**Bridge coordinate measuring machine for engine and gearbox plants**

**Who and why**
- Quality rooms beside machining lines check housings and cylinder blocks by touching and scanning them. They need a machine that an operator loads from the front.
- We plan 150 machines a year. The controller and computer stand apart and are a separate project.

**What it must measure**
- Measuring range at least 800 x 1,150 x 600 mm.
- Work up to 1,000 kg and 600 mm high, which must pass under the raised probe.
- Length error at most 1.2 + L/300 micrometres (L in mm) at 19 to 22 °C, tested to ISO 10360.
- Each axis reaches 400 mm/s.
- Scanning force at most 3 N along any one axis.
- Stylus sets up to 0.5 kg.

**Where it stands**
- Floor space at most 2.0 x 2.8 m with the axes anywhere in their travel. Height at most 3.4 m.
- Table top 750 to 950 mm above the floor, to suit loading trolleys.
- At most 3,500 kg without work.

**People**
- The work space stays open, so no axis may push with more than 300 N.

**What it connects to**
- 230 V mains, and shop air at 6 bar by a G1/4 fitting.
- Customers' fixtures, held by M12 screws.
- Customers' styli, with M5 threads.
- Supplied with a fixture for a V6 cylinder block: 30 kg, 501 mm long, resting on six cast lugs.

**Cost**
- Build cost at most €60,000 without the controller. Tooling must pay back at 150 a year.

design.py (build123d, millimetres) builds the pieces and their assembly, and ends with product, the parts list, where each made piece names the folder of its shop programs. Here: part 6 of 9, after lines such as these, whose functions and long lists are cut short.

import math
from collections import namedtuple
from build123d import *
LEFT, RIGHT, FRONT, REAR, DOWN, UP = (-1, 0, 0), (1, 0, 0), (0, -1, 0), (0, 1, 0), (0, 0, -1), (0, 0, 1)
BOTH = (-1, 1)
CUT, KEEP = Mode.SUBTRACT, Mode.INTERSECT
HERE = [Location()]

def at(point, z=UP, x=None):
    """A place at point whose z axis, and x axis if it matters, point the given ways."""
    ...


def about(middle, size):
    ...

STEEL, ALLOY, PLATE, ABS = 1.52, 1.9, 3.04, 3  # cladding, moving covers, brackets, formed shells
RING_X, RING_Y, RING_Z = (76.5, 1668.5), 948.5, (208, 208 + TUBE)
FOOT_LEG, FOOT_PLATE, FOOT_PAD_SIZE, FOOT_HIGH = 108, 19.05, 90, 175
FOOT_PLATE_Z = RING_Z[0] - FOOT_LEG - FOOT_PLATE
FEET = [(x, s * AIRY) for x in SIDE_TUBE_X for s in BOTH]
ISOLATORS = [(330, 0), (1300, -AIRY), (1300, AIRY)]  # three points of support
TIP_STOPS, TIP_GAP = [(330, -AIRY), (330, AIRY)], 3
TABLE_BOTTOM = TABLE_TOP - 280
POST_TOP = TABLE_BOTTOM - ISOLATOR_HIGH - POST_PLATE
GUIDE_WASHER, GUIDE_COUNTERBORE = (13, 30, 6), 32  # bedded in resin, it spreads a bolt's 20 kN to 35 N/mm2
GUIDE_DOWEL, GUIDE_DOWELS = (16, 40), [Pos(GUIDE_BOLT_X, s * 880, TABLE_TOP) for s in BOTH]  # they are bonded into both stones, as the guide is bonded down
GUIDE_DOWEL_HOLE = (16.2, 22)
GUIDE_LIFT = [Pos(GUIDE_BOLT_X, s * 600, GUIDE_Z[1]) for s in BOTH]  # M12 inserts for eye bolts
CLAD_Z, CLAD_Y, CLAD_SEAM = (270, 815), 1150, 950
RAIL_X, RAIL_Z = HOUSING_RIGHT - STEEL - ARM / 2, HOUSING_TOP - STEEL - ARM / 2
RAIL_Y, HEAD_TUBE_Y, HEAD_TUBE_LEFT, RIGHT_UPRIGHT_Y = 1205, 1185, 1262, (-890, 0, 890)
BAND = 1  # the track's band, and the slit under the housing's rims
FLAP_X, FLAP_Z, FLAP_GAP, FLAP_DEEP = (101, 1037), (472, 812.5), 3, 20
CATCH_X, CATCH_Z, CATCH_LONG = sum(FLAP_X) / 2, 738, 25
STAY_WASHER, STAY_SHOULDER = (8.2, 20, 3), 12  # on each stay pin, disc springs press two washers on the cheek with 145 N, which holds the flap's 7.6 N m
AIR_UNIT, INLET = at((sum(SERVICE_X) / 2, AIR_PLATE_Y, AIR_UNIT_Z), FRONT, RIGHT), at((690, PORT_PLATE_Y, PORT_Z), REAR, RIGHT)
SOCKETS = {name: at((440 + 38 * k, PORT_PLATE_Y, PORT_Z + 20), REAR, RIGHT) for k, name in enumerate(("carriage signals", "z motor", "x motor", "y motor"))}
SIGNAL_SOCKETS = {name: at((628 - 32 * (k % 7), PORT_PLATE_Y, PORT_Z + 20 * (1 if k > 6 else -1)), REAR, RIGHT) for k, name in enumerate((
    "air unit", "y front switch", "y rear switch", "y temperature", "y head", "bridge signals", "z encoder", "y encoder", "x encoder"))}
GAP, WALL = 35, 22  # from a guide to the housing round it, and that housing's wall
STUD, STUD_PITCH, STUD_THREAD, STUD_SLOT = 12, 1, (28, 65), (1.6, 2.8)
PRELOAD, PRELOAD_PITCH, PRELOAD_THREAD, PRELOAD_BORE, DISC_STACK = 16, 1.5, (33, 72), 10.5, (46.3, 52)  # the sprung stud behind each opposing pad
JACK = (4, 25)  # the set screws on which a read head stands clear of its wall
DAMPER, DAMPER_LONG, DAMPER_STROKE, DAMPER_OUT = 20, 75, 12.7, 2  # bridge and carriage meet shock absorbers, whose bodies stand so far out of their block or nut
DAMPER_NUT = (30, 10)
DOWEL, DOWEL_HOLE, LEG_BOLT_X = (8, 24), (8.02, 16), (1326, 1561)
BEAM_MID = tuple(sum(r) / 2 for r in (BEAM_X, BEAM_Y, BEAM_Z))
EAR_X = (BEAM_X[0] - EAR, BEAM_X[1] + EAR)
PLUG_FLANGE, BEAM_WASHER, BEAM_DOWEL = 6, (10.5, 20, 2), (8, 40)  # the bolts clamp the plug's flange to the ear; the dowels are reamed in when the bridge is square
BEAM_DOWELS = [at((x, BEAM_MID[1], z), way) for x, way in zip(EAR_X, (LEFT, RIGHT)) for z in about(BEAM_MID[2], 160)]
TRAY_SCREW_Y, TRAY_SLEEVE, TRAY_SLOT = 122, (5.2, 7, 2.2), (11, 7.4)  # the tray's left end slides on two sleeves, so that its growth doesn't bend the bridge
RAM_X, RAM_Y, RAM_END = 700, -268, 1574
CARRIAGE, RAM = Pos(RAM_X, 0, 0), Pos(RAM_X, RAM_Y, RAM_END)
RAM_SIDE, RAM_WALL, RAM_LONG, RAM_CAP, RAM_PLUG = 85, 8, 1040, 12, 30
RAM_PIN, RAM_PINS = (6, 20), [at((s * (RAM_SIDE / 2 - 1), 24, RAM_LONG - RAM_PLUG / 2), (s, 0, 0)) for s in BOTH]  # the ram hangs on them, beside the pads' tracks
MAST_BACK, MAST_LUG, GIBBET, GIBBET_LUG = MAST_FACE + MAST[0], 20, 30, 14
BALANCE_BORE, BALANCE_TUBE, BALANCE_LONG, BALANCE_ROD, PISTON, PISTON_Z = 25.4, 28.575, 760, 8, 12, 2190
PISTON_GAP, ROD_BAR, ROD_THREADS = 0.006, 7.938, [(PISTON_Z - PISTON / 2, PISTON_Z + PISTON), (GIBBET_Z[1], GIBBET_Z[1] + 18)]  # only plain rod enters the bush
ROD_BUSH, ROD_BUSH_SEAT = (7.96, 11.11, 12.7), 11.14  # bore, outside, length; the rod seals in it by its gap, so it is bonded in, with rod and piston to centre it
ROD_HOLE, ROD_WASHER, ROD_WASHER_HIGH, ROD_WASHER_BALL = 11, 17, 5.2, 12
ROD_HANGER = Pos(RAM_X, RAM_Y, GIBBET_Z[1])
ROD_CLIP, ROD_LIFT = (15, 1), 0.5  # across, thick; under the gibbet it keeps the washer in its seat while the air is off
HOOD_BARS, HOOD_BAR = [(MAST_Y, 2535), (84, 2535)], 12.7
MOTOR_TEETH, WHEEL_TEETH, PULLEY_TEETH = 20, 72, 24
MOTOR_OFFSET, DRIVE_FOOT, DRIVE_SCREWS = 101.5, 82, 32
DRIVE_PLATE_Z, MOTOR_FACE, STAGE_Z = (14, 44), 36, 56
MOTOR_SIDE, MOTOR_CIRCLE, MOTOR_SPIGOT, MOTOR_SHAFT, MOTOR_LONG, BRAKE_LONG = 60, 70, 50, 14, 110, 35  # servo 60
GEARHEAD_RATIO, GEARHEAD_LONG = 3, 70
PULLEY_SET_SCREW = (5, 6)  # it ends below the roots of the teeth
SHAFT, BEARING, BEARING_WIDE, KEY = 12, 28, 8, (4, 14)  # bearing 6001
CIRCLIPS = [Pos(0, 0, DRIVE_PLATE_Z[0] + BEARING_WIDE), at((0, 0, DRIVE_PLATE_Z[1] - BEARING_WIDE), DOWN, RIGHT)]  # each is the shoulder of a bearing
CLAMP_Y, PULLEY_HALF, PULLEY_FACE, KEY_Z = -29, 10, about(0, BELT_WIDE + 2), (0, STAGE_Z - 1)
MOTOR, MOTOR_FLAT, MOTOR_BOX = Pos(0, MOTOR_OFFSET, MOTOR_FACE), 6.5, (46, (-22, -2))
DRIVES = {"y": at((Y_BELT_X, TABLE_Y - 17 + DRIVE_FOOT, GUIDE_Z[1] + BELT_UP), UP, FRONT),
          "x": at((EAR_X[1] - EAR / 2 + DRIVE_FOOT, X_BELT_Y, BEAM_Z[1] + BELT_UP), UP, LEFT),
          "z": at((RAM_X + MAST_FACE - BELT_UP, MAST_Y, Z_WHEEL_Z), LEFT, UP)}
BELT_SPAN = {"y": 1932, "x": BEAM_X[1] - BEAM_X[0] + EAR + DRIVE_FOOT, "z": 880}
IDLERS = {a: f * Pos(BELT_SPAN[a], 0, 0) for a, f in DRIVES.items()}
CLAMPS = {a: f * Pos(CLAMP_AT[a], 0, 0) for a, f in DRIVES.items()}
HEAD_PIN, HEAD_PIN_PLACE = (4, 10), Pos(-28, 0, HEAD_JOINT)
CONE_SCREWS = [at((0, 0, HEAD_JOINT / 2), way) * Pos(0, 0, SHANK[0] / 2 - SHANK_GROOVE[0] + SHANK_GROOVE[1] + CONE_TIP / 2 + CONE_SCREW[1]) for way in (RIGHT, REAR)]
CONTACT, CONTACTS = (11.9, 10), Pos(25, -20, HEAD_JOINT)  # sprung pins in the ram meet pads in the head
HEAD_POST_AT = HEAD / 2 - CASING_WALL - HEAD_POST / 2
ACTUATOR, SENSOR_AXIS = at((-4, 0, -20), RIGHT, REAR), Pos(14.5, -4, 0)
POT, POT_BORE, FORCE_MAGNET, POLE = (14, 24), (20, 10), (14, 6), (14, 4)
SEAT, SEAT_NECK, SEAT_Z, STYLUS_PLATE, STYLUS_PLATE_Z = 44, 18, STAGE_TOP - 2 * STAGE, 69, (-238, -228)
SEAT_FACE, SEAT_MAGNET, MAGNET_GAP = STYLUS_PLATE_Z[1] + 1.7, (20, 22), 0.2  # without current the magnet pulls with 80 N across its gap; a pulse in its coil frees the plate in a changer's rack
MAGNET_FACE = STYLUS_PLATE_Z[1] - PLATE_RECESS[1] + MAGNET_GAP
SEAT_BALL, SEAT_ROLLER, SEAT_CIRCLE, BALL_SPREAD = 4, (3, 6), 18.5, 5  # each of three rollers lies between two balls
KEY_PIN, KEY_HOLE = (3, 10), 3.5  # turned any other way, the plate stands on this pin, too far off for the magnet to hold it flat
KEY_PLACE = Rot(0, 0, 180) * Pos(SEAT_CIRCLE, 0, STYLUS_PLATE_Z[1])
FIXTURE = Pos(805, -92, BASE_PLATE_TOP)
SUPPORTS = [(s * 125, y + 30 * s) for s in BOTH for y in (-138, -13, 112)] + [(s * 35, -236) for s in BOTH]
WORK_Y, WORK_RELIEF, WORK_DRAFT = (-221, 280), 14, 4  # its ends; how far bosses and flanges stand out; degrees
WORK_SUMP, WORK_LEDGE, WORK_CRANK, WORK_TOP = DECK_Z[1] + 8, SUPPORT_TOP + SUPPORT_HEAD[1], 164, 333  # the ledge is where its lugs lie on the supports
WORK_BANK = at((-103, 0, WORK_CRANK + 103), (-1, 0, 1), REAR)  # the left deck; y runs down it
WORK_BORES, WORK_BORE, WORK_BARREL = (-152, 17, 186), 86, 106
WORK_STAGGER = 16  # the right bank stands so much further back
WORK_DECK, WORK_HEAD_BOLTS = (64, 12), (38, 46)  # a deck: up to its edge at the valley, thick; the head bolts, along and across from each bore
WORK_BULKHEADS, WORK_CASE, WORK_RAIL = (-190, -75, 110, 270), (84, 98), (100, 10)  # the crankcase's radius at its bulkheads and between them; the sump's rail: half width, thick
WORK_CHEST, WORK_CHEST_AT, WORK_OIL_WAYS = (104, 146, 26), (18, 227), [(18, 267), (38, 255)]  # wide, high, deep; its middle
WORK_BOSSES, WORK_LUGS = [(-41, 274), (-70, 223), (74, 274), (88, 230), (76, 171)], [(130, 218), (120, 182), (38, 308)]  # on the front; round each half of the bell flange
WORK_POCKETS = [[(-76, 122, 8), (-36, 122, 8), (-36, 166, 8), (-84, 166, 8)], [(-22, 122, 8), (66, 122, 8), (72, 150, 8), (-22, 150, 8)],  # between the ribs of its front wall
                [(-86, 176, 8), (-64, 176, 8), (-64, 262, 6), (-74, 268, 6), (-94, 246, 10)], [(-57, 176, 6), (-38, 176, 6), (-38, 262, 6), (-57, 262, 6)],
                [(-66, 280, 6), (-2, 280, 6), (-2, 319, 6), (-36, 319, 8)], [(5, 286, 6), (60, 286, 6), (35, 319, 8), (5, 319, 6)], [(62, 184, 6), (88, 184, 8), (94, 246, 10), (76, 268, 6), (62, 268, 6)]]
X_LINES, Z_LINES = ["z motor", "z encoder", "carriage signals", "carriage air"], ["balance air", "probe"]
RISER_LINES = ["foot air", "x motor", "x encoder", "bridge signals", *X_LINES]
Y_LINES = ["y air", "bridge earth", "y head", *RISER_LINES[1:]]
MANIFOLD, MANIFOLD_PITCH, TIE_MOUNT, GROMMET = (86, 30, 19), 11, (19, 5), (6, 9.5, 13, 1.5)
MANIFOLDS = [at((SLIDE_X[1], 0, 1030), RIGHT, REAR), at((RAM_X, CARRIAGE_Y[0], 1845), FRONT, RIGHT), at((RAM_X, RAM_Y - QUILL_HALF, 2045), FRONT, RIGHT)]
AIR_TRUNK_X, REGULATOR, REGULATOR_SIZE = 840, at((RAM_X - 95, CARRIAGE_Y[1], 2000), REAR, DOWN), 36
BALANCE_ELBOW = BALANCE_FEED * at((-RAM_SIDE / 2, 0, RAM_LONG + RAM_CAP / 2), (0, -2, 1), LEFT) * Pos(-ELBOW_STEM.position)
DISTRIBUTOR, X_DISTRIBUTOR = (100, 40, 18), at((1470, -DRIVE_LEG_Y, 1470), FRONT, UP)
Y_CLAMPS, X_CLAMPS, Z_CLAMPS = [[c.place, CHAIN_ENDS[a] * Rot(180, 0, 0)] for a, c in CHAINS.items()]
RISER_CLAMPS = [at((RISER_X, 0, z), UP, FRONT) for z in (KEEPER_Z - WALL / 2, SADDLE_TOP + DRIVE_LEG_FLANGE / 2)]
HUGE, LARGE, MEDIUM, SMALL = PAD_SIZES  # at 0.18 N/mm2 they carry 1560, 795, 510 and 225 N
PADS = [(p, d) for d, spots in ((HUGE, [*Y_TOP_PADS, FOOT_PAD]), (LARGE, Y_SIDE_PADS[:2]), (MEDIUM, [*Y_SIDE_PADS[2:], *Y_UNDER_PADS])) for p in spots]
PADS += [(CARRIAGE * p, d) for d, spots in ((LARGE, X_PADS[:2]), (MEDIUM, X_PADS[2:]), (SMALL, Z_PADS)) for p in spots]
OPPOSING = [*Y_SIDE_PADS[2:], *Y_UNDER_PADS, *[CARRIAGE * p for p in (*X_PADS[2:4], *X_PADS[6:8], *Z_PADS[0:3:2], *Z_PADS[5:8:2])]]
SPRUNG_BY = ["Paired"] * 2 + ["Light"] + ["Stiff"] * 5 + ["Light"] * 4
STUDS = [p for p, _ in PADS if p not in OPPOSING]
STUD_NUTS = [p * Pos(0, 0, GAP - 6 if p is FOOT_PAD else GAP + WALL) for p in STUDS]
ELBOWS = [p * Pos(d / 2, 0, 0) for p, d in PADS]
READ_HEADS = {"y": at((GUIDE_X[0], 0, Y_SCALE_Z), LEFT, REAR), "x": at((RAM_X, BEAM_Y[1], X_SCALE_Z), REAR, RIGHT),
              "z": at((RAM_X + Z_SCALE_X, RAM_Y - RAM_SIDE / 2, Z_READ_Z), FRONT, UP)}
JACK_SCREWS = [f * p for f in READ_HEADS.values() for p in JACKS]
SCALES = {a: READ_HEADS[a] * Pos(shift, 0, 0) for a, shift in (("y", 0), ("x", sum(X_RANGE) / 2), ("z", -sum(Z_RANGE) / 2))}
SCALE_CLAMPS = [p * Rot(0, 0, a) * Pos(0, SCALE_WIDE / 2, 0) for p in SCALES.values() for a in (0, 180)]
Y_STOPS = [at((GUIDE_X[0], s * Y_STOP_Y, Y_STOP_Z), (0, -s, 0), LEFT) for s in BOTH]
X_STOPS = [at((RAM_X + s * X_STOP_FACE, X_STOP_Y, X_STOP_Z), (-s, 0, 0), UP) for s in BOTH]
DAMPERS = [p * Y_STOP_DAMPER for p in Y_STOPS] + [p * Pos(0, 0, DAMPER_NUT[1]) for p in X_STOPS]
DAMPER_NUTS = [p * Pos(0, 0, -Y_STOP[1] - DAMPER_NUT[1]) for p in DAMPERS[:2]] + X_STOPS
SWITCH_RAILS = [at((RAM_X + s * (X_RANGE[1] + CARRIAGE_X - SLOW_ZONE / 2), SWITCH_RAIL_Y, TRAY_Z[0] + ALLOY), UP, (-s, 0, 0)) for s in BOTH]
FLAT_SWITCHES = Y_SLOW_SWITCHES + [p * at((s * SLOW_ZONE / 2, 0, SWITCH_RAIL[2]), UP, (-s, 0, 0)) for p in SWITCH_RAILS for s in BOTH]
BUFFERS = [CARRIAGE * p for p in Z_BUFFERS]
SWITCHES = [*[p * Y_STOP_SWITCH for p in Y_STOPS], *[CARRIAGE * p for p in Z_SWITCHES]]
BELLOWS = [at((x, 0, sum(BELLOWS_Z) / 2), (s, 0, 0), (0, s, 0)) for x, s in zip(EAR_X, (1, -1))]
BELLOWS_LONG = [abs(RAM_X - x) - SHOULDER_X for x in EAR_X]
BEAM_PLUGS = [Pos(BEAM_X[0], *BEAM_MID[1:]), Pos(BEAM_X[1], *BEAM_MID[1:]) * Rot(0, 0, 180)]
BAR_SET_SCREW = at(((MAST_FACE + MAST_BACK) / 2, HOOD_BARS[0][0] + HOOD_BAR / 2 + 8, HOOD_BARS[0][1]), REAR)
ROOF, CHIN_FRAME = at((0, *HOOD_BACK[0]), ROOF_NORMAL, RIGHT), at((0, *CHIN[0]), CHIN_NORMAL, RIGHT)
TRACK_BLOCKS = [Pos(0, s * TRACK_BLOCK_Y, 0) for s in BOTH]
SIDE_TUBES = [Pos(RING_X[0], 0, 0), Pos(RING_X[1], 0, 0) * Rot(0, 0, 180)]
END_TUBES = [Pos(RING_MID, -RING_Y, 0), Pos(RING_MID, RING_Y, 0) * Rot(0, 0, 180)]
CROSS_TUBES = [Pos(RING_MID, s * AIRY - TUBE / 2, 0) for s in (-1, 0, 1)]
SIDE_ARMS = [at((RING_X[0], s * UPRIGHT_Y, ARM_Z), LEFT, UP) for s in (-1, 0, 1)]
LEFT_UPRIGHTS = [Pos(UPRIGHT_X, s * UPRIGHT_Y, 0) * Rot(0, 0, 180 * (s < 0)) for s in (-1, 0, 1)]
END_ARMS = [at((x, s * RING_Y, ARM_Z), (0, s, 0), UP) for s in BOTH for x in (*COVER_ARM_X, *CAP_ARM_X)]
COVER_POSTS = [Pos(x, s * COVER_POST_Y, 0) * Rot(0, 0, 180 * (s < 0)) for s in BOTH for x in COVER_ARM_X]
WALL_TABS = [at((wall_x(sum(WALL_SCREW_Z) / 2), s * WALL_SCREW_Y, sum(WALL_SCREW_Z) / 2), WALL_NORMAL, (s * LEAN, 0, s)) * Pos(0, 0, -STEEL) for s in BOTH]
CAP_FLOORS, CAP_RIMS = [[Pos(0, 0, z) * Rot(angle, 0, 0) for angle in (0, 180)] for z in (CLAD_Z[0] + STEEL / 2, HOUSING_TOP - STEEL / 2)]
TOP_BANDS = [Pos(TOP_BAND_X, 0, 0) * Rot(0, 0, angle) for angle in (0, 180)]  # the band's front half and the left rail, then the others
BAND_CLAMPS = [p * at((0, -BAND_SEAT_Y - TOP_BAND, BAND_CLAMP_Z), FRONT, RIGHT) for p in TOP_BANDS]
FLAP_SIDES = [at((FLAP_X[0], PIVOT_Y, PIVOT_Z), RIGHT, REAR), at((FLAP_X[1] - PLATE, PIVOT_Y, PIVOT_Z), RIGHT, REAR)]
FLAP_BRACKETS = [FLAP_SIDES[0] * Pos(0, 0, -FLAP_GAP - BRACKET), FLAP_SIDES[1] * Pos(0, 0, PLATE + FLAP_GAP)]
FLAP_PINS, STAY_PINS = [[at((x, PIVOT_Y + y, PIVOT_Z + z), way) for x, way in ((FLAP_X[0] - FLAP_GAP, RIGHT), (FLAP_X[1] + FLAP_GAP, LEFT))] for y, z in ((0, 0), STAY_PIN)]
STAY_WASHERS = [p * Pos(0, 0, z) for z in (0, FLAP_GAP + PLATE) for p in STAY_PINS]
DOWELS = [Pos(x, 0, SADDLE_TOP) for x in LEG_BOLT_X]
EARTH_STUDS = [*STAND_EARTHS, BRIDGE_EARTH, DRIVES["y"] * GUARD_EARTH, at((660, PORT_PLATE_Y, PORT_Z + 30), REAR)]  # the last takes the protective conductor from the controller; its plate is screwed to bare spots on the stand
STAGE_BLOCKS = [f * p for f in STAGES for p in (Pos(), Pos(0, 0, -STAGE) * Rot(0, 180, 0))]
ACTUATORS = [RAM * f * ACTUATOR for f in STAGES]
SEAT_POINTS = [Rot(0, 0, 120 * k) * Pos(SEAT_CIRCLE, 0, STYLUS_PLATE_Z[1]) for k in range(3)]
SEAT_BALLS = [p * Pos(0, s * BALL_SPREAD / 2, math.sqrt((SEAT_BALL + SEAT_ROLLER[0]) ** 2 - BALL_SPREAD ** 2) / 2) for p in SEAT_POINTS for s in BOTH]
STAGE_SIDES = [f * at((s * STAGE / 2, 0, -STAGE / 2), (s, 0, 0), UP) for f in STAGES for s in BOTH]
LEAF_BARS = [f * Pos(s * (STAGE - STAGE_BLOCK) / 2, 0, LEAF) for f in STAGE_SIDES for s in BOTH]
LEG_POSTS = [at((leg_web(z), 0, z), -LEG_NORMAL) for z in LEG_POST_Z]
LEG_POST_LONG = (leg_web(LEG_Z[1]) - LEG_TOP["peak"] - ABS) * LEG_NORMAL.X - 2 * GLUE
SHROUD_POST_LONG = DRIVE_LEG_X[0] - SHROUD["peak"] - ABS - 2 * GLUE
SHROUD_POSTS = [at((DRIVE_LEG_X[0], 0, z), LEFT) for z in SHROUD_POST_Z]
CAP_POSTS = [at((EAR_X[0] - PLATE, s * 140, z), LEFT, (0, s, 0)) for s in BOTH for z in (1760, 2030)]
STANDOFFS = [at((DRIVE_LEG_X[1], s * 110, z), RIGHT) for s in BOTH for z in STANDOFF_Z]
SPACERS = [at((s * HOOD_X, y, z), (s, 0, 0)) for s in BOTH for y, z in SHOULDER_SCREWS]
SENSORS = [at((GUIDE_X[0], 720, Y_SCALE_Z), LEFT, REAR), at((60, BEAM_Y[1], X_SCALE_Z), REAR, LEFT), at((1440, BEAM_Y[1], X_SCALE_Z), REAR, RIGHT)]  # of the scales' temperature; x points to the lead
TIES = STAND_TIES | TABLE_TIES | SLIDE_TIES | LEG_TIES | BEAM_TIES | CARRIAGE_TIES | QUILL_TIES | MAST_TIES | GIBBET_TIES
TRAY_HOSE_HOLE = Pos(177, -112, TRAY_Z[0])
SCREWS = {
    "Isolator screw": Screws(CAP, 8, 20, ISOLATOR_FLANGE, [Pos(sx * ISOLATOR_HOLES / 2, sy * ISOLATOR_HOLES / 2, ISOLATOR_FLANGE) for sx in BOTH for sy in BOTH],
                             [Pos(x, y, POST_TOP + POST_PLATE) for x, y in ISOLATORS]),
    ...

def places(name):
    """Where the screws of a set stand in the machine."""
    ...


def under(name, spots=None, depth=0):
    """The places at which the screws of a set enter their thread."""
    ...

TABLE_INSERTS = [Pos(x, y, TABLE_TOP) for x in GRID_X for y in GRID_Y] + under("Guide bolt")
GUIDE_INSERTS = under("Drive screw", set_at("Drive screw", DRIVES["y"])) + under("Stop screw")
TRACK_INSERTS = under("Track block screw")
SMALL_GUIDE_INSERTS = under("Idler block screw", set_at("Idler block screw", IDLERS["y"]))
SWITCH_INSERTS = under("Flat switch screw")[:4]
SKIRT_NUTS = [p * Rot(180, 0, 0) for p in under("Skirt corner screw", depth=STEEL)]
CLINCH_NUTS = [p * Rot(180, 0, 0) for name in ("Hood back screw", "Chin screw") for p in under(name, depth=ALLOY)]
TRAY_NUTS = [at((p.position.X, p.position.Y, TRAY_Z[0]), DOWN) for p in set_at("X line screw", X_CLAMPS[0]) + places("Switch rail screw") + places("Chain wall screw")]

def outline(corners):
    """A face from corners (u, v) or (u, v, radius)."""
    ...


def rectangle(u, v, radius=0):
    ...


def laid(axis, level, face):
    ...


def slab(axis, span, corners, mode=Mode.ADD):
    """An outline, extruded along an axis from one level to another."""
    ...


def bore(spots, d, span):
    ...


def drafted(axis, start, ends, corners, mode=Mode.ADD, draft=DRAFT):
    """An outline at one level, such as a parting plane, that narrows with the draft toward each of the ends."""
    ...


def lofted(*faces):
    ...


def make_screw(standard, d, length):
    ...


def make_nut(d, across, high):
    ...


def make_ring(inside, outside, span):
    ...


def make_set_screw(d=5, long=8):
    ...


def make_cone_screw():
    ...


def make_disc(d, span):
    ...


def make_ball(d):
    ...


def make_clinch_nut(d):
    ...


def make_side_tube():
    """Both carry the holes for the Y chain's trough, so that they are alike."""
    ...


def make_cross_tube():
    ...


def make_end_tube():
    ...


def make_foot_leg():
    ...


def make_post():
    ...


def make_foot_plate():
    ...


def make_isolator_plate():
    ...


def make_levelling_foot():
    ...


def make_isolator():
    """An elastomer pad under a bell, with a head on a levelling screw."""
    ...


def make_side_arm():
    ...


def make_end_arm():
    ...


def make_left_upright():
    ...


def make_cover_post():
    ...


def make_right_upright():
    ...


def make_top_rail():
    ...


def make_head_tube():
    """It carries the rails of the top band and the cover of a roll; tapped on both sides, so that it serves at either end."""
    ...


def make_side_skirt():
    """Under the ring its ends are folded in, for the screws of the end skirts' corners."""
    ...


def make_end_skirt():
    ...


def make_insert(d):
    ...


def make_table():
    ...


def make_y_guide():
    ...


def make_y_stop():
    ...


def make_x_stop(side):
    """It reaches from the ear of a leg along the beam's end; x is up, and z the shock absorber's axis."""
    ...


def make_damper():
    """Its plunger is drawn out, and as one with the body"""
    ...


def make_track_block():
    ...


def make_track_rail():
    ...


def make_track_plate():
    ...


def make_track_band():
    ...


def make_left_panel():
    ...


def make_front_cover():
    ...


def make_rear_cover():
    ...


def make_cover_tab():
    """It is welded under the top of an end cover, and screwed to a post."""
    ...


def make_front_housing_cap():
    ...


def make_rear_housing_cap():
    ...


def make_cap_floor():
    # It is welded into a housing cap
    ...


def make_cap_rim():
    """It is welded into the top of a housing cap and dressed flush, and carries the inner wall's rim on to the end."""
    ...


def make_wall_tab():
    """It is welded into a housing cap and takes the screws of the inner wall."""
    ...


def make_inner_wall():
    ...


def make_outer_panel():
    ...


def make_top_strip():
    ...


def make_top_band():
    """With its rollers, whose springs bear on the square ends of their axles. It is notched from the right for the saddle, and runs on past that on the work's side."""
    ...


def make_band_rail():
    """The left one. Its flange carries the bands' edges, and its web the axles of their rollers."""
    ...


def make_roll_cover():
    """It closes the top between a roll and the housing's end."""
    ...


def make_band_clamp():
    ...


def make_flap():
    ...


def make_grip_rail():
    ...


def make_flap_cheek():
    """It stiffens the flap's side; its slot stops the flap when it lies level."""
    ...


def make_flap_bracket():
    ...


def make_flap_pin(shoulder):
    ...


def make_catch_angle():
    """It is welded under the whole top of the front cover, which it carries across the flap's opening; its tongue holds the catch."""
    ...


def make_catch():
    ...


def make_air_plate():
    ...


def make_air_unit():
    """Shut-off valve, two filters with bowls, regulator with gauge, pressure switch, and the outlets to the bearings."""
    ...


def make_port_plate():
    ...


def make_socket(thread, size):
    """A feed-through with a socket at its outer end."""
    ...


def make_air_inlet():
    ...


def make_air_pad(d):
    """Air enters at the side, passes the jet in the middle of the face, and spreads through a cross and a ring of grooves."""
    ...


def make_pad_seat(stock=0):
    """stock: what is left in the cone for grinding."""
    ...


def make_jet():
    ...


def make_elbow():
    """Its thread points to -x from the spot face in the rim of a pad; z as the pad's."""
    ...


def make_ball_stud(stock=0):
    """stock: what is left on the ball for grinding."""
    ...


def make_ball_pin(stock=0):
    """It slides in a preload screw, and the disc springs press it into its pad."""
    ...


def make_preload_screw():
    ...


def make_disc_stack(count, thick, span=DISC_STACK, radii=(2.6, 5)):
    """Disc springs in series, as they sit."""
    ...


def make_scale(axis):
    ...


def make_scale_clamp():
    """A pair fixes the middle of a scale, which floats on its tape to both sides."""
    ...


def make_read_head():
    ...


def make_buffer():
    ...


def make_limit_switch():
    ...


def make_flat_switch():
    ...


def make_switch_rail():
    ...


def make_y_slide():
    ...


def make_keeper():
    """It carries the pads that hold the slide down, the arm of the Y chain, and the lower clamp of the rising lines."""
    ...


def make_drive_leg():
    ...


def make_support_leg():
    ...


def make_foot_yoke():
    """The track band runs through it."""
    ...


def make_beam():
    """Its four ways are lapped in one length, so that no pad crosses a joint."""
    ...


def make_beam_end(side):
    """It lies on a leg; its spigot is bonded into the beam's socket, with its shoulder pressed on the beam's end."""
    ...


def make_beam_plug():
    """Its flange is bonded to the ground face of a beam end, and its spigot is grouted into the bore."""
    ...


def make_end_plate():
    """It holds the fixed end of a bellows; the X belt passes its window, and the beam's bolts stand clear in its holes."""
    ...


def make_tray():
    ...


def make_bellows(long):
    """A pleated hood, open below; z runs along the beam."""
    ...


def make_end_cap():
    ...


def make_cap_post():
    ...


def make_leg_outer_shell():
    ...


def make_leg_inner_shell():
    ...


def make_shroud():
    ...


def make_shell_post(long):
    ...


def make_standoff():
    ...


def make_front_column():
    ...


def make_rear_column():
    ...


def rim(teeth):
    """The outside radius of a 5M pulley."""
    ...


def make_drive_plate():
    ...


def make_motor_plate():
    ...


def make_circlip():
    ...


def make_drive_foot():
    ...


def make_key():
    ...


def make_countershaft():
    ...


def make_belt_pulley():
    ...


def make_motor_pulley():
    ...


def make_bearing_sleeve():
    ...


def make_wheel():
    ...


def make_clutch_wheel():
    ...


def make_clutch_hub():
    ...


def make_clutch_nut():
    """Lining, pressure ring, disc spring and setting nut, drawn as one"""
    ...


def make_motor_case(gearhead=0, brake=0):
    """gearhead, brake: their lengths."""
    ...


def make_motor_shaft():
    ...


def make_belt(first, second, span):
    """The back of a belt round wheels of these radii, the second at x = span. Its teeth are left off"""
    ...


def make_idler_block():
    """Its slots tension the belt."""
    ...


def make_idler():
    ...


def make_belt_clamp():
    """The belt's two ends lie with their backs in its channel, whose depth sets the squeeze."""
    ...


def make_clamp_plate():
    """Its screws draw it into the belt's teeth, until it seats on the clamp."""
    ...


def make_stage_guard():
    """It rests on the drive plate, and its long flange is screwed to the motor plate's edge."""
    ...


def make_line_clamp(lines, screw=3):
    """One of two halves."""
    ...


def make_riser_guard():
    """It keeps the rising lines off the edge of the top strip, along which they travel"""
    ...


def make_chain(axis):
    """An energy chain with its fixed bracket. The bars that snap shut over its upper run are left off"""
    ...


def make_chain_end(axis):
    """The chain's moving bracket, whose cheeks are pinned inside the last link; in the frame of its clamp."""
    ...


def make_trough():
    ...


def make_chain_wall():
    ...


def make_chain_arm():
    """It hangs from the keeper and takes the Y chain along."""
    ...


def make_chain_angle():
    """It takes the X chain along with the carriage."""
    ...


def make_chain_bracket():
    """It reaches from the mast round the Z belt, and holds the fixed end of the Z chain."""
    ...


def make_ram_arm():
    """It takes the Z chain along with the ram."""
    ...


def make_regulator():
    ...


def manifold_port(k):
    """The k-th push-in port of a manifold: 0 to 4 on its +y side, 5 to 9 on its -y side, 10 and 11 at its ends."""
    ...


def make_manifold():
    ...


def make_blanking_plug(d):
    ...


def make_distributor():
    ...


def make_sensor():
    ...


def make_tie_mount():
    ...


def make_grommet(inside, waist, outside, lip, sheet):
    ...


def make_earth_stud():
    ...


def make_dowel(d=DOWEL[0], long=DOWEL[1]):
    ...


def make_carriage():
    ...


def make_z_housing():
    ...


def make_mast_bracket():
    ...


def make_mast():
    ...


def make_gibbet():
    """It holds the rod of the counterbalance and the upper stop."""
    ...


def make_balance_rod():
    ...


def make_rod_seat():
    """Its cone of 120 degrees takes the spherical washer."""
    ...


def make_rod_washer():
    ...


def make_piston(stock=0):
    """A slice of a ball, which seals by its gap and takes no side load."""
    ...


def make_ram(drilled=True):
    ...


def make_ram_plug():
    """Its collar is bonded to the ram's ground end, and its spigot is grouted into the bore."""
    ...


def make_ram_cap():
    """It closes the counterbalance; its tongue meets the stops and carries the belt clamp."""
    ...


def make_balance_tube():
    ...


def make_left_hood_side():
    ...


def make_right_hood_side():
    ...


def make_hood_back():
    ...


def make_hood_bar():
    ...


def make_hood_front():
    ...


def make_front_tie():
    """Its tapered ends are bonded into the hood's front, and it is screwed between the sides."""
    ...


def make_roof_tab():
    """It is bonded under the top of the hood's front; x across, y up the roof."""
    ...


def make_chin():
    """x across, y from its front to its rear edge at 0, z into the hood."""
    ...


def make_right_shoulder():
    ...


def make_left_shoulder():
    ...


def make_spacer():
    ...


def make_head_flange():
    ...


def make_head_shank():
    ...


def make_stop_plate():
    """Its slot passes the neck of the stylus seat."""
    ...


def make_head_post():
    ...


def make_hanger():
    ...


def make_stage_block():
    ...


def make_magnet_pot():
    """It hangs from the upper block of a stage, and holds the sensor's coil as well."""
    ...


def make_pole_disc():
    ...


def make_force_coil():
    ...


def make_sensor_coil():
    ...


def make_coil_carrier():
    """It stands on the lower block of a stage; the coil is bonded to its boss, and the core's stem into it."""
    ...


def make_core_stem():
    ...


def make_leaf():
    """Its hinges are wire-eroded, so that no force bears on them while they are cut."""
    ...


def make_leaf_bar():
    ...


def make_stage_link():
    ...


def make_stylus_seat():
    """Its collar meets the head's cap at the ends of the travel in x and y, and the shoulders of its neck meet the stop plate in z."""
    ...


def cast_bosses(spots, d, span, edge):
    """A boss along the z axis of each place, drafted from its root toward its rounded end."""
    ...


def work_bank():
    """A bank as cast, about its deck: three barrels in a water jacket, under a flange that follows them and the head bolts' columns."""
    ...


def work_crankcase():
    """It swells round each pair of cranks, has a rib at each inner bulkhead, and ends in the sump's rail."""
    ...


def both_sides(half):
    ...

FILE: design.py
def make_work():
    """A V6 cylinder block with banks at 90 degrees, its timing chest to the front and its bell flange to the rear."""
    (front, rear), (wide, high, deep), (middle, level), (along, across) = WORK_Y, WORK_CHEST, WORK_CHEST_AT, WORK_HEAD_BOLTS
    wall, flange, bank = front + WORK_RELIEF, rear - WORK_RELIEF, work_bank()
    on_front = lambda spots: [at((x, front, z), REAR) for x, z in spots]
    oval = lambda rim: rectangle(about(middle, wide - 2 * rim), about(level, high - 2 * rim), wide / 2 - rim)
    decks = [WORK_BANK, Pos(0, WORK_STAGGER + WORK_BORES[0] + WORK_BORES[-1]) * Rot(0, 0, 180) * WORK_BANK]
    lugs = [at((x, flange, z), FRONT) for x, z in both_sides(WORK_LUGS)]
    with BuildPart() as piece:
        # Front wall with its pockets, and the water passage that runs back from its top
        slab("y", (wall, wall + 30), both_sides([(84, WORK_SUMP + 1, 18), (101, 160, 60), (110, 250, 30), (44, WORK_TOP, 18)]))
        fillet(piece.edges().filter_by(Plane.XZ), 12)
        for room in WORK_POCKETS:
            drafted("y", wall, [wall + 11], room, CUT, 3 * WORK_DRAFT)
        add(lofted(*[laid("y", y, outline(both_sides([(50, 236), (72, 300, 10), (42, top, 14)]))) for y, top in ((wall + 16, WORK_TOP - 2), (-35, WORK_TOP - 7))]))
        # Bell flange, with the bell in front of it
        slab("y", (flange, rear), both_sides([(78, WORK_SUMP + 1, 14), (102, 150, 60), (136, 214, 26), (84, 274, 90), (44, WORK_TOP - 9, 18)]))
        cast_bosses(lugs, 28, (-WORK_RELIEF, 14), 4)
        cast_bosses([at((0, flange, level - 12), FRONT)], 176, (0, 24), 18)
        # Crankcase, banks, and the lugs on which it lies
        add([work_crankcase(), *[deck * bank for deck in decks]])
        cast_bosses([Pos(x - math.copysign(6, x), y) for x, y in SUPPORTS[:6]], 28, (WORK_LEDGE + 44, WORK_LEDGE), 0)
        # Timing chest and bosses
        slab("y", (front, wall + 13), oval(0))
        cast_bosses(on_front(WORK_BOSSES), 30, (WORK_RELIEF + 13, 1), 3)
        slab("y", (front, front + deep), oval(8), CUT)
        cast_bosses(on_front([WORK_CHEST_AT]), 48, (deep, 4), 3)
        cast_bosses(on_front(WORK_OIL_WAYS), 18, (deep, 8), 2)
        # Machining
        for deck in decks:
            split(bisect_by=Plane(deck), keep=Keep.BOTTOM)
        bore([deck * Pos(y, 0) for deck in decks for y in WORK_BORES], WORK_BORE, (-92, 0))
        bore([deck * Pos(y + s * along, t * across) for deck in decks for y in WORK_BORES for s in BOTH for t in BOTH], 9, (-30, 0))
        bore([deck * Pos((a + b) / 2, v) for deck in decks for a, b in zip(WORK_BORES, WORK_BORES[1:]) for v in (-26, 10)], 12, (-30, 0))
        bore(on_front(WORK_BOSSES), 16, (0, 18))
        bore(on_front(WORK_OIL_WAYS), 10, (0, 50))
        bore(on_front([WORK_CHEST_AT]), 32, (0, 90))
        bore(lugs, 11, (-WORK_RELIEF, 14))
        bore([at((0, rear, level - 12), FRONT)], 140, (0, 16))
        for a, b in zip(WORK_BULKHEADS, WORK_BULKHEADS[1:]):  # the cranks' rooms
            slab("y", (a + 16, b - 20), rectangle((-64, 64), (WORK_SUMP - 40, WORK_CRANK + 30), 36), CUT)
    return piece.part


# ==== The machine

def copies(part, spots):
    return [p * part for p in spots]


def screws(name):
    return copies(make_screw(*SCREWS[name][:3]), places(name))


if __name__ == "__main__":
    each_drive = lambda *spots: [f * p for f in DRIVES.values() for p in spots or HERE]
    each_idler = lambda *spots: [f * p for f in IDLERS.values() for p in spots or HERE]
    tip_top = TABLE_BOTTOM - TIP_GAP
    bearings = each_drive(Pos(0, 0, DRIVE_PLATE_Z[0]), Pos(0, 0, DRIVE_PLATE_Z[1] - BEARING_WIDE)) + each_idler(Pos(0, 0, -BEARING_WIDE), Pos(0, 0, 0))
    long_belt = lambda axis: make_belt(rim(PULLEY_TEETH), rim(PULLEY_TEETH), BELT_SPAN[axis])
    on_fixture = lambda spots: [FIXTURE * Pos(x, y, 0) for x, y in spots]
    pads_of = lambda size: copies(make_air_pad(size), [p for p, d in PADS if d == size])
    sprung_by = lambda kind: [p for p, springs in zip(OPPOSING, SPRUNG_BY) if springs == kind]
    halves = lambda spots: [p * Rot(turn, 0, 0) for p in spots for turn in (180, 0)]
    assembly = Compound(children=[
        BELLOWS[0] * make_bellows(BELLOWS_LONG[0]),  # Bellows left-1
        BELLOWS[1] * make_bellows(BELLOWS_LONG[1]),  # Bellows right-1
        *copies(make_side_tube(), SIDE_TUBES),  # Side tube
        *copies(make_end_tube(), END_TUBES),  # End tube
        *copies(make_cross_tube(), CROSS_TUBES),  # Cross tube
        *copies(make_foot_leg(), [Pos(x, y, RING_Z[0] - FOOT_LEG) for x, y in FEET]),  # Foot leg
        *copies(make_foot_plate(), [Pos(x, y, FOOT_PLATE_Z) for x, y in FEET] + [Pos(x, y, POST_TOP) for x, y in TIP_STOPS]),  # Foot plate
        *copies(make_levelling_foot(), [Pos(x, y, 0) for x, y in FEET] + [at((x, y, tip_top), DOWN) for x, y in TIP_STOPS]),  # Levelling foot
        *copies(make_nut(20, 30, 10), [at((x, y, FOOT_PLATE_Z), DOWN) for x, y in FEET] + [Pos(x, y, POST_TOP + FOOT_PLATE) for x, y in TIP_STOPS]),  # Foot nut
        *copies(make_post(), [Pos(x, y, RING_Z[1]) for x, y in ISOLATORS + TIP_STOPS]),  # Post
        *copies(make_isolator_plate(), SCREWS["Isolator screw"].frames),  # Isolator plate
        *copies(make_isolator(), SCREWS["Isolator screw"].frames),  # Isolator
        *copies(make_side_arm(), SIDE_ARMS),  # Side arm
        *copies(make_end_arm(), END_ARMS),  # End arm
        *copies(make_left_upright(), LEFT_UPRIGHTS),  # Left upright
        *copies(make_cover_post(), COVER_POSTS),  # Cover post
        *copies(make_right_upright(), SCREWS["Outer panel screw"].frames),  # Right upright
        Pos(RAIL_X, 0, RAIL_Z) * make_top_rail(),  # Top rail-1
        *copies(make_head_tube(), [Pos(0, s * HEAD_TUBE_Y, RAIL_Z - BAND) for s in BOTH]),  # Head tube
        *copies(make_side_skirt(), SIDE_TUBES),  # Side skirt
        *copies(make_end_skirt(), END_TUBES),  # End skirt
        make_table(),  # Table-1
        make_y_guide(),  # Y guide-1
        *copies(make_insert(12), TABLE_INSERTS + GUIDE_LIFT),  # Insert M12
        *copies(make_insert(8), GUIDE_INSERTS),  # Insert M8
        *copies(make_insert(6), TRACK_INSERTS + SMALL_GUIDE_INSERTS),  # Insert M6
        *copies(make_insert(3), SWITCH_INSERTS),  # Insert M3
        *copies(make_ring(*GUIDE_WASHER[:2], (-GUIDE_WASHER[2], 0)), places("Guide bolt")),  # Guide washer

        *copies(make_dowel(*GUIDE_DOWEL), [p * Pos(0, 0, -GUIDE_DOWEL_HOLE[1]) for p in GUIDE_DOWELS]),  # Guide dowel
        *copies(make_y_stop(), Y_STOPS),  # Y stop
        *copies(make_damper(), DAMPERS),  # Shock absorber
        *copies(make_nut(DAMPER, *DAMPER_NUT), DAMPER_NUTS),  # Absorber nut
        X_STOPS[0] * make_x_stop(0),  # Left X stop-1
        X_STOPS[1] * make_x_stop(1),  # Right X stop-1
        *screws("X stop screw"),  # X stop screw
        *copies(make_track_block(), TRACK_BLOCKS),  # Track block
        make_track_rail(),  # Track rail-1
        make_track_plate(),  # Track plate-1
        make_track_band(),  # Track band-1
        make_left_panel(),  # Left panel-1
        make_front_cover(),  # Front cover-1
        make_rear_cover(),  # Rear cover-1
        *copies(make_cover_tab(), COVER_POSTS),  # Cover tab
        make_front_housing_cap(),  # Front housing cap-1
        make_rear_housing_cap(),  # Rear housing cap-1
        *copies(make_wall_tab(), WALL_TABS),  # Wall tab
        *copies(make_cap_floor(), CAP_FLOORS),  # Cap floor
        *copies(make_cap_rim(), CAP_RIMS),  # Cap rim
        make_inner_wall(),  # Inner wall-1
        make_outer_panel(),  # Outer panel-1
        make_top_strip(),  # Top strip-1
        TOP_BANDS[0] * make_top_band(),  # Top band-1
        *copies(make_band_rail(), TOP_BANDS),  # Band rail
        *copies(make_roll_cover(), TOP_BANDS),  # Roll cover
        *screws("Band rail screw"),  # Band rail screw
        *screws("Roll cover screw"),  # Roll cover screw
        *copies(make_band_clamp(), BAND_CLAMPS),  # Band clamp
        make_flap(),  # Flap-1
        make_grip_rail(),  # Grip rail-1
        *copies(make_flap_cheek(), FLAP_SIDES),  # Flap cheek
        *copies(make_flap_bracket(), FLAP_BRACKETS),  # Flap bracket
        *copies(make_flap_pin(FLAP_GAP + PLATE + 0.3), FLAP_PINS),  # Flap pin
        *copies(make_flap_pin(STAY_SHOULDER), STAY_PINS),  # Stay pin
        *copies(make_ring(*STAY_WASHER[:2], (0, STAY_WASHER[2])), STAY_WASHERS),  # Friction washer
        *copies(make_disc_stack(5, 0.4, (FLAP_GAP + PLATE + STAY_WASHER[2], STAY_SHOULDER), (8, 4.1)), STAY_PINS),  # Stay springs
        make_catch_angle(),  # Catch angle-1
        at((CATCH_X, -CLAD_Y + STEEL + CATCH_LONG, CATCH_Z), FRONT) * make_catch(),  # Catch-1
        make_air_plate(),  # Air plate-1
        AIR_UNIT * make_air_unit(),  # Air unit-1
        *copies(make_nut(5, 8, 4.7), under("Air unit screw", depth=4.7)),  # Air unit nut
        make_port_plate(),  # Port plate-1
        *copies(make_socket(20, 17), SOCKETS.values()),  # Socket
        *copies(make_socket(16, 12), SIGNAL_SOCKETS.values()),  # Signal socket
        *copies(make_nut(20, 30, 10), [p * Pos(0, 0, -PLATE - 10) for p in SOCKETS.values()]),  # Socket nut
        *copies(make_nut(16, 24, 8), [p * Pos(0, 0, -PLATE - 8) for p in SIGNAL_SOCKETS.values()]),  # Signal socket nut
        INLET * make_air_inlet(),  # Air inlet-1
        INLET * Pos(0, 0, -PLATE - 10) * make_nut(20, 30, 10),  # Inlet nut-1
        *pads_of(HUGE),  # Air pad 105
        *pads_of(LARGE),  # Air pad 75
        *pads_of(MEDIUM),  # Air pad 60
        *pads_of(SMALL),  # Air pad 40
        *copies(make_pad_seat(), [p for p, _ in PADS]),  # Pad seat
        *copies(make_jet(), [p for p, _ in PADS]),  # Jet
        *copies(make_elbow(), [*ELBOWS, RAM * BALANCE_ELBOW]),  # Elbow
        *copies(make_ball_stud(), STUDS),  # Ball stud
        *copies(make_nut(STUD, 18, 6), STUD_NUTS),  # Stud nut
        *copies(make_preload_screw(), OPPOSING),  # Preload screw
        *copies(make_disc_stack(5, 1), sprung_by("Paired")),  # Paired disc springs
        *copies(make_disc_stack(10, 0.5), sprung_by("Stiff")),  # Stiff disc springs
        *copies(make_disc_stack(11, 0.4), sprung_by("Light")),  # Light disc springs
        *copies(make_ball_pin(), OPPOSING),  # Ball pin
        *copies(make_nut(PRELOAD, 24, 8), [p * Pos(0, 0, GAP + WALL) for p in OPPOSING]),  # Preload nut
        SCALES["y"] * make_scale("y"),  # Y scale-1
        SCALES["x"] * make_scale("x"),  # X scale-1
        SCALES["z"] * make_scale("z"),  # Z scale-1
        *copies(make_scale_clamp(), SCALE_CLAMPS),  # Scale clamp
        *copies(make_read_head(), READ_HEADS.values()),  # Read head
        *copies(make_set_screw(*JACK), JACK_SCREWS),  # Jack screw
        *copies(make_buffer(), BUFFERS),  # Buffer
        *copies(make_limit_switch(), SWITCHES),  # Limit switch
        *copies(make_nut(8, 13, 4), SWITCHES),  # Switch nut
        *copies(make_flat_switch(), FLAT_SWITCHES),  # Flat switch
        *copies(make_switch_rail(), SWITCH_RAILS),  # Switch rail
        *screws("Flat switch screw"),  # Flat switch screw
        *screws("Switch rail screw"),  # Switch rail screw
        make_y_slide(),  # Y slide-1
        make_keeper(),  # Keeper-1
        *copies(make_dowel(), [p * Pos(0, 0, -DOWEL[1] / 2) for p in DOWELS]),  # Dowel
        make_drive_leg(),  # Drive leg-1
        make_support_leg(),  # Support leg-1
        make_foot_yoke(),  # Foot yoke-1
        Pos(0, *BEAM_MID[1:]) * make_beam(),  # Beam-1
        BEAM_PLUGS[0] * make_beam_end(0),  # Left beam end-1
        BEAM_PLUGS[1] * make_beam_end(1),  # Right beam end-1
        *copies(make_beam_plug(), BEAM_PLUGS),  # Beam plug
        *copies(make_ring(*BEAM_WASHER[:2], (0, BEAM_WASHER[2])), [p * Pos(0, 0, -BEAM_WASHER[2]) for p in places("Beam bolt")]),  # Beam washer
        *copies(make_dowel(*BEAM_DOWEL), [p * Pos(0, 0, -BEAM_DOWEL[1]) for p in BEAM_DOWELS]),  # Beam dowel
        *screws("End plate screw"),  # End plate screw
        *copies(make_end_plate(), [Pos(0, 0, 0), Pos(EAR_X[1] - EAR_X[0] + PLATE, 0, 0)]),  # End plate
        make_tray(),  # Tray-1
        *copies(make_ring(*TRAY_SLEEVE[:2], (0, TRAY_SLEEVE[2])), under("Tray sleeve screw")),  # Tray sleeve
        make_end_cap(),  # End cap-1
        *copies(make_cap_post(), CAP_POSTS),  # Cap post
        make_leg_outer_shell(),  # Leg outer shell-1
        make_leg_inner_shell(),  # Leg inner shell-1
        *copies(make_shell_post(LEG_POST_LONG), LEG_POSTS),  # Leg post
        make_shroud(),  # Shroud-1
        *copies(make_shell_post(SHROUD_POST_LONG), SHROUD_POSTS),  # Shroud post
        *copies(make_standoff(), STANDOFFS),  # Standoff
        make_front_column(),  # Front column-1
        make_rear_column(),  # Rear column-1
        *copies(make_drive_plate(), each_drive()),  # Drive plate
        *copies(make_motor_plate(), each_drive()),  # Motor plate
        *copies(make_drive_foot(), each_drive()),  # Drive foot
        *copies(make_countershaft(), each_drive()),  # Countershaft
        *copies(make_key(), each_drive(*[Pos(0, 0, z) for z in KEY_Z])),  # Key
        *copies(make_ring(SHAFT, 17.1, (0, BEARING_WIDE)), bearings),  # Inner ring
        *copies(make_ring(17.2, BEARING, (0, BEARING_WIDE)), bearings),  # Outer ring
        *copies(make_circlip(), each_drive(*CIRCLIPS)),  # Circlip
        *copies(make_bearing_sleeve(), each_drive()),  # Bearing sleeve
        *copies(make_ring(5.3, 15, (-2, 0)), places("Wheel screw") + places("Idler screw")),  # End washer
        *copies(make_belt_pulley(), each_drive()),  # Belt pulley
        DRIVES["z"] * make_wheel(),  # Wheel-1
        *copies(make_clutch_wheel(), each_drive()[:2]),  # Clutch wheel
        *copies(make_clutch_hub(), each_drive()[:2]),  # Clutch hub
        *copies(make_clutch_nut(), each_drive()[:2]),  # Clutch nut
        *copies(make_motor_case(gearhead=GEARHEAD_LONG), each_drive(MOTOR)[:2]),  # Motor case
        *copies(make_motor_shaft(), each_drive(MOTOR)[:2]),  # Motor shaft
        DRIVES["z"] * MOTOR * make_motor_case(brake=BRAKE_LONG),  # Brake motor case-1
        DRIVES["z"] * MOTOR * make_motor_shaft(),  # Brake motor shaft-1
        *copies(make_motor_pulley(), each_drive(Pos(0, MOTOR_OFFSET, STAGE_Z))),  # Motor pulley
        *copies(make_set_screw(*PULLEY_SET_SCREW), each_drive(at((0, MOTOR_OFFSET + MOTOR_FLAT + PULLEY_SET_SCREW[1], STAGE_Z), REAR))),  # Pulley set screw
        *copies(make_belt(rim(WHEEL_TEETH), rim(MOTOR_TEETH), MOTOR_OFFSET), each_drive(Pos(0, 0, STAGE_Z) * Rot(0, 0, 90))),  # Reduction belt
        DRIVES["y"] * long_belt("y"),  # Y belt-1
        DRIVES["x"] * long_belt("x"),  # X belt-1
        DRIVES["z"] * long_belt("z"),  # Z belt-1
        *copies(make_idler_block(), each_idler()),  # Idler block
        *copies(make_idler(), each_idler()),  # Idler
        *copies(make_belt_clamp(), CLAMPS.values()),  # Belt clamp
        *copies(make_clamp_plate(), CLAMPS.values()),  # Clamp plate
        DRIVES["y"] * make_stage_guard(),  # Stage guard-1
        make_trough(),  # Trough-1
        Y_CLAMPS[0] * make_chain("y"),  # Y chain-1
        Y_CLAMPS[1] * make_chain_end("y"),  # Y chain end-1
        make_chain_arm(),  # Chain arm-1
        X_CLAMPS[0] * make_chain("x"),  # X chain-1
        X_CLAMPS[1] * make_chain_end("x"),  # X chain end-1
        CARRIAGE * make_chain_angle(),  # Chain angle-1
        make_chain_wall(),  # Chain wall-1
        *screws("Chain wall screw"),  # Chain wall screw
        *copies(make_line_clamp(Y_LINES), halves(Y_CLAMPS)),  # Y line clamp
        *copies(make_line_clamp(RISER_LINES, SCREWS["Riser screw"].d), halves(RISER_CLAMPS)),  # Riser clamp
        make_riser_guard(),  # Riser guard-1
        *copies(make_line_clamp(X_LINES), halves(X_CLAMPS)),  # X line clamp
        Z_CLAMPS[0] * make_chain("z"),  # Z chain-1
        Z_CLAMPS[1] * make_chain_end("z"),  # Z chain end-1
        CARRIAGE * make_chain_bracket(),  # Chain bracket-1
        RAM * make_ram_arm(),  # Ram arm-1
        *copies(make_line_clamp(Z_LINES), halves(Z_CLAMPS)),  # Z line clamp
        *copies(make_manifold(), MANIFOLDS),  # Manifold
        MANIFOLDS[0] * manifold_port(2) * make_blanking_plug(4),  # Plug 4-1
        *copies(make_blanking_plug(6), [p * manifold_port(11) for p in MANIFOLDS[::2]]),  # Plug 6
        REGULATOR * make_regulator(),  # Regulator-1
        *copies(make_tie_mount(), [p for _, p in TIES.values()]),  # Tie mount
        X_DISTRIBUTOR * make_distributor(),  # Distributor-1
        *copies(make_sensor(), SENSORS),  # Temperature sensor
        TRAY_HOSE_HOLE * make_grommet(*GROMMET, ALLOY),  # Grommet-1
        *copies(make_earth_stud(), EARTH_STUDS),  # Earth stud
        *copies(make_ring(5.3, 10, (5.4, 6)), EARTH_STUDS),  # Toothed washer
        *copies(make_nut(5, 8, 4.7), [p * Pos(0, 0, 6) for p in EARTH_STUDS] + [p * at((0, 0, -sheet), DOWN) for p, sheet in zip(EARTH_STUDS[3:], (STEEL, PLATE))]),  # Earth nut
        CARRIAGE * make_carriage(),  # Carriage-1
        CARRIAGE * make_z_housing(),  # Z housing-1
        CARRIAGE * make_mast(),  # Mast-1
        CARRIAGE * make_mast_bracket(),  # Mast bracket-1
        CARRIAGE * make_gibbet(),  # Gibbet-1
        Pos(RAM_X, RAM_Y, 0) * make_balance_rod(),  # Balance rod-1
        Pos(RAM_X, RAM_Y, PISTON_Z) * make_piston(),  # Piston-1
        Pos(RAM_X, RAM_Y, PISTON_Z + PISTON / 2) * make_nut(BALANCE_ROD, 13, 4),  # Piston nut-1
        ROD_HANGER * Pos(0, 0, -GIBBET - ROD_LIFT) * make_ring(ROD_BAR, ROD_CLIP[0], (-ROD_CLIP[1], 0)),  # Rod clip-1
        ROD_HANGER * make_rod_seat(),  # Rod seat-1
        ROD_HANGER * make_rod_washer(),  # Rod washer-1
        *copies(make_nut(BALANCE_ROD, 13, 4), [ROD_HANGER * Pos(0, 0, ROD_WASHER_HIGH + z) for z in (0, 4)]),  # Rod nut
        RAM * make_ram(),  # Ram-1
        RAM * make_ram_plug(),  # Ram plug-1
        RAM * make_ram_cap(),  # Ram cap-1
        *copies(make_dowel(*RAM_PIN), [RAM * p * Pos(0, 0, -RAM_PIN[1]) for p in RAM_PINS]),  # Ram pin
        RAM * Pos(0, 0, RAM_LONG + RAM_CAP) * make_ring(*ROD_BUSH[:2], (-ROD_BUSH[2], 0)),  # Rod bush-1
        RAM * make_balance_tube(),  # Balance tube-1
        CARRIAGE * make_left_hood_side(),  # Left hood side-1
        CARRIAGE * make_right_hood_side(),  # Right hood side-1
        CARRIAGE * make_hood_back(),  # Hood back-1
        *copies(make_hood_bar(), [Pos(RAM_X, y, z) for y, z in HOOD_BARS]),  # Hood bar
        CARRIAGE * BAR_SET_SCREW * make_set_screw(),  # Bar set screw-1
        CARRIAGE * make_hood_front(),  # Hood front-1
        CARRIAGE * make_front_tie(),  # Front tie-1
        CARRIAGE * ROOF * make_roof_tab(),  # Roof tab-1
        CARRIAGE * CHIN_FRAME * make_chin(),  # Chin-1
        *copies(make_clinch_nut(4), CLINCH_NUTS + SKIRT_NUTS),  # Clinch nut
        *copies(make_clinch_nut(3), TRAY_NUTS),  # Tray nut
        CARRIAGE * make_left_shoulder(),  # Left shoulder-1
        CARRIAGE * make_right_shoulder(),  # Right shoulder-1
        *copies(make_spacer(), [CARRIAGE * p for p in SPACERS]),  # Spacer
        RAM * make_head_flange(),  # Head flange-1
        RAM * make_head_shank(),  # Head shank-1
        RAM * HEAD_PIN_PLACE * Pos(0, 0, -HEAD_PIN[1] / 2) * make_dowel(*HEAD_PIN),  # Head pin-1
        *copies(make_cone_screw(), [RAM * p for p in CONE_SCREWS]),  # Cone screw
        RAM * CONTACTS * make_disc(CONTACT[0], (0, CONTACT[1])),  # Ram contacts-1
        RAM * CONTACTS * make_disc(CONTACT[0], (-CONTACT[1], 0)),  # Head contacts-1
        RAM * make_stop_plate(),  # Stop plate-1
        *screws("Head cap screw"),  # Head cap screw
        *copies(make_head_post(), [RAM * Pos(sx * HEAD_POST_AT, sy * HEAD_POST_AT, 0) for sx in BOTH for sy in BOTH]),  # Head post
        RAM * make_hanger(),  # Hanger-1
        *copies(make_stage_block(), [RAM * p for p in STAGE_BLOCKS]),  # Stage block
        *copies(make_leaf(), [RAM * p for p in STAGE_SIDES]),  # Leaf
        *copies(make_leaf_bar(), [RAM * p for p in LEAF_BARS]),  # Leaf bar
        RAM * make_stage_link(),  # Stage link-1
        RAM * make_stylus_seat(),  # Stylus seat-1
        RAM * Pos(0, 0, MAGNET_FACE) * make_disc(SEAT_MAGNET[0], (0, SEAT_MAGNET[1])),  # Magnet-1
        *copies(make_ball(SEAT_BALL), [RAM * p for p in SEAT_BALLS]),  # Seat ball
        *copies(make_dowel(*SEAT_ROLLER), [RAM * p * at((-SEAT_ROLLER[1] / 2, 0, 0), RIGHT) for p in SEAT_POINTS]),  # Seat roller
        RAM * KEY_PLACE * Pos(0, 0, -KEY_PIN[1] / 2) * make_dowel(*KEY_PIN),  # Key pin-1
        RAM * at((0, 0, STYLUS_PLATE_Z[0] - 6), DOWN) * make_set_screw(5, 12),  # Stylus stud-1
        *copies(make_magnet_pot(), ACTUATORS),  # Magnet pot
        *copies(make_disc(FORCE_MAGNET[0], (0, FORCE_MAGNET[1])), [p * Pos(0, 0, -POT_BORE[1]) for p in ACTUATORS]),  # Force magnet
        *copies(make_pole_disc(), ACTUATORS),  # Pole disc
        *copies(make_force_coil(), ACTUATORS),  # Force coil

        *copies(make_coil_carrier(), ACTUATORS),  # Coil carrier
        *copies(make_sensor_coil(), [p * SENSOR_AXIS for p in ACTUATORS]),  # Sensor coil
        *copies(make_core_stem(), [p * SENSOR_AXIS for p in ACTUATORS]),  # Core stem
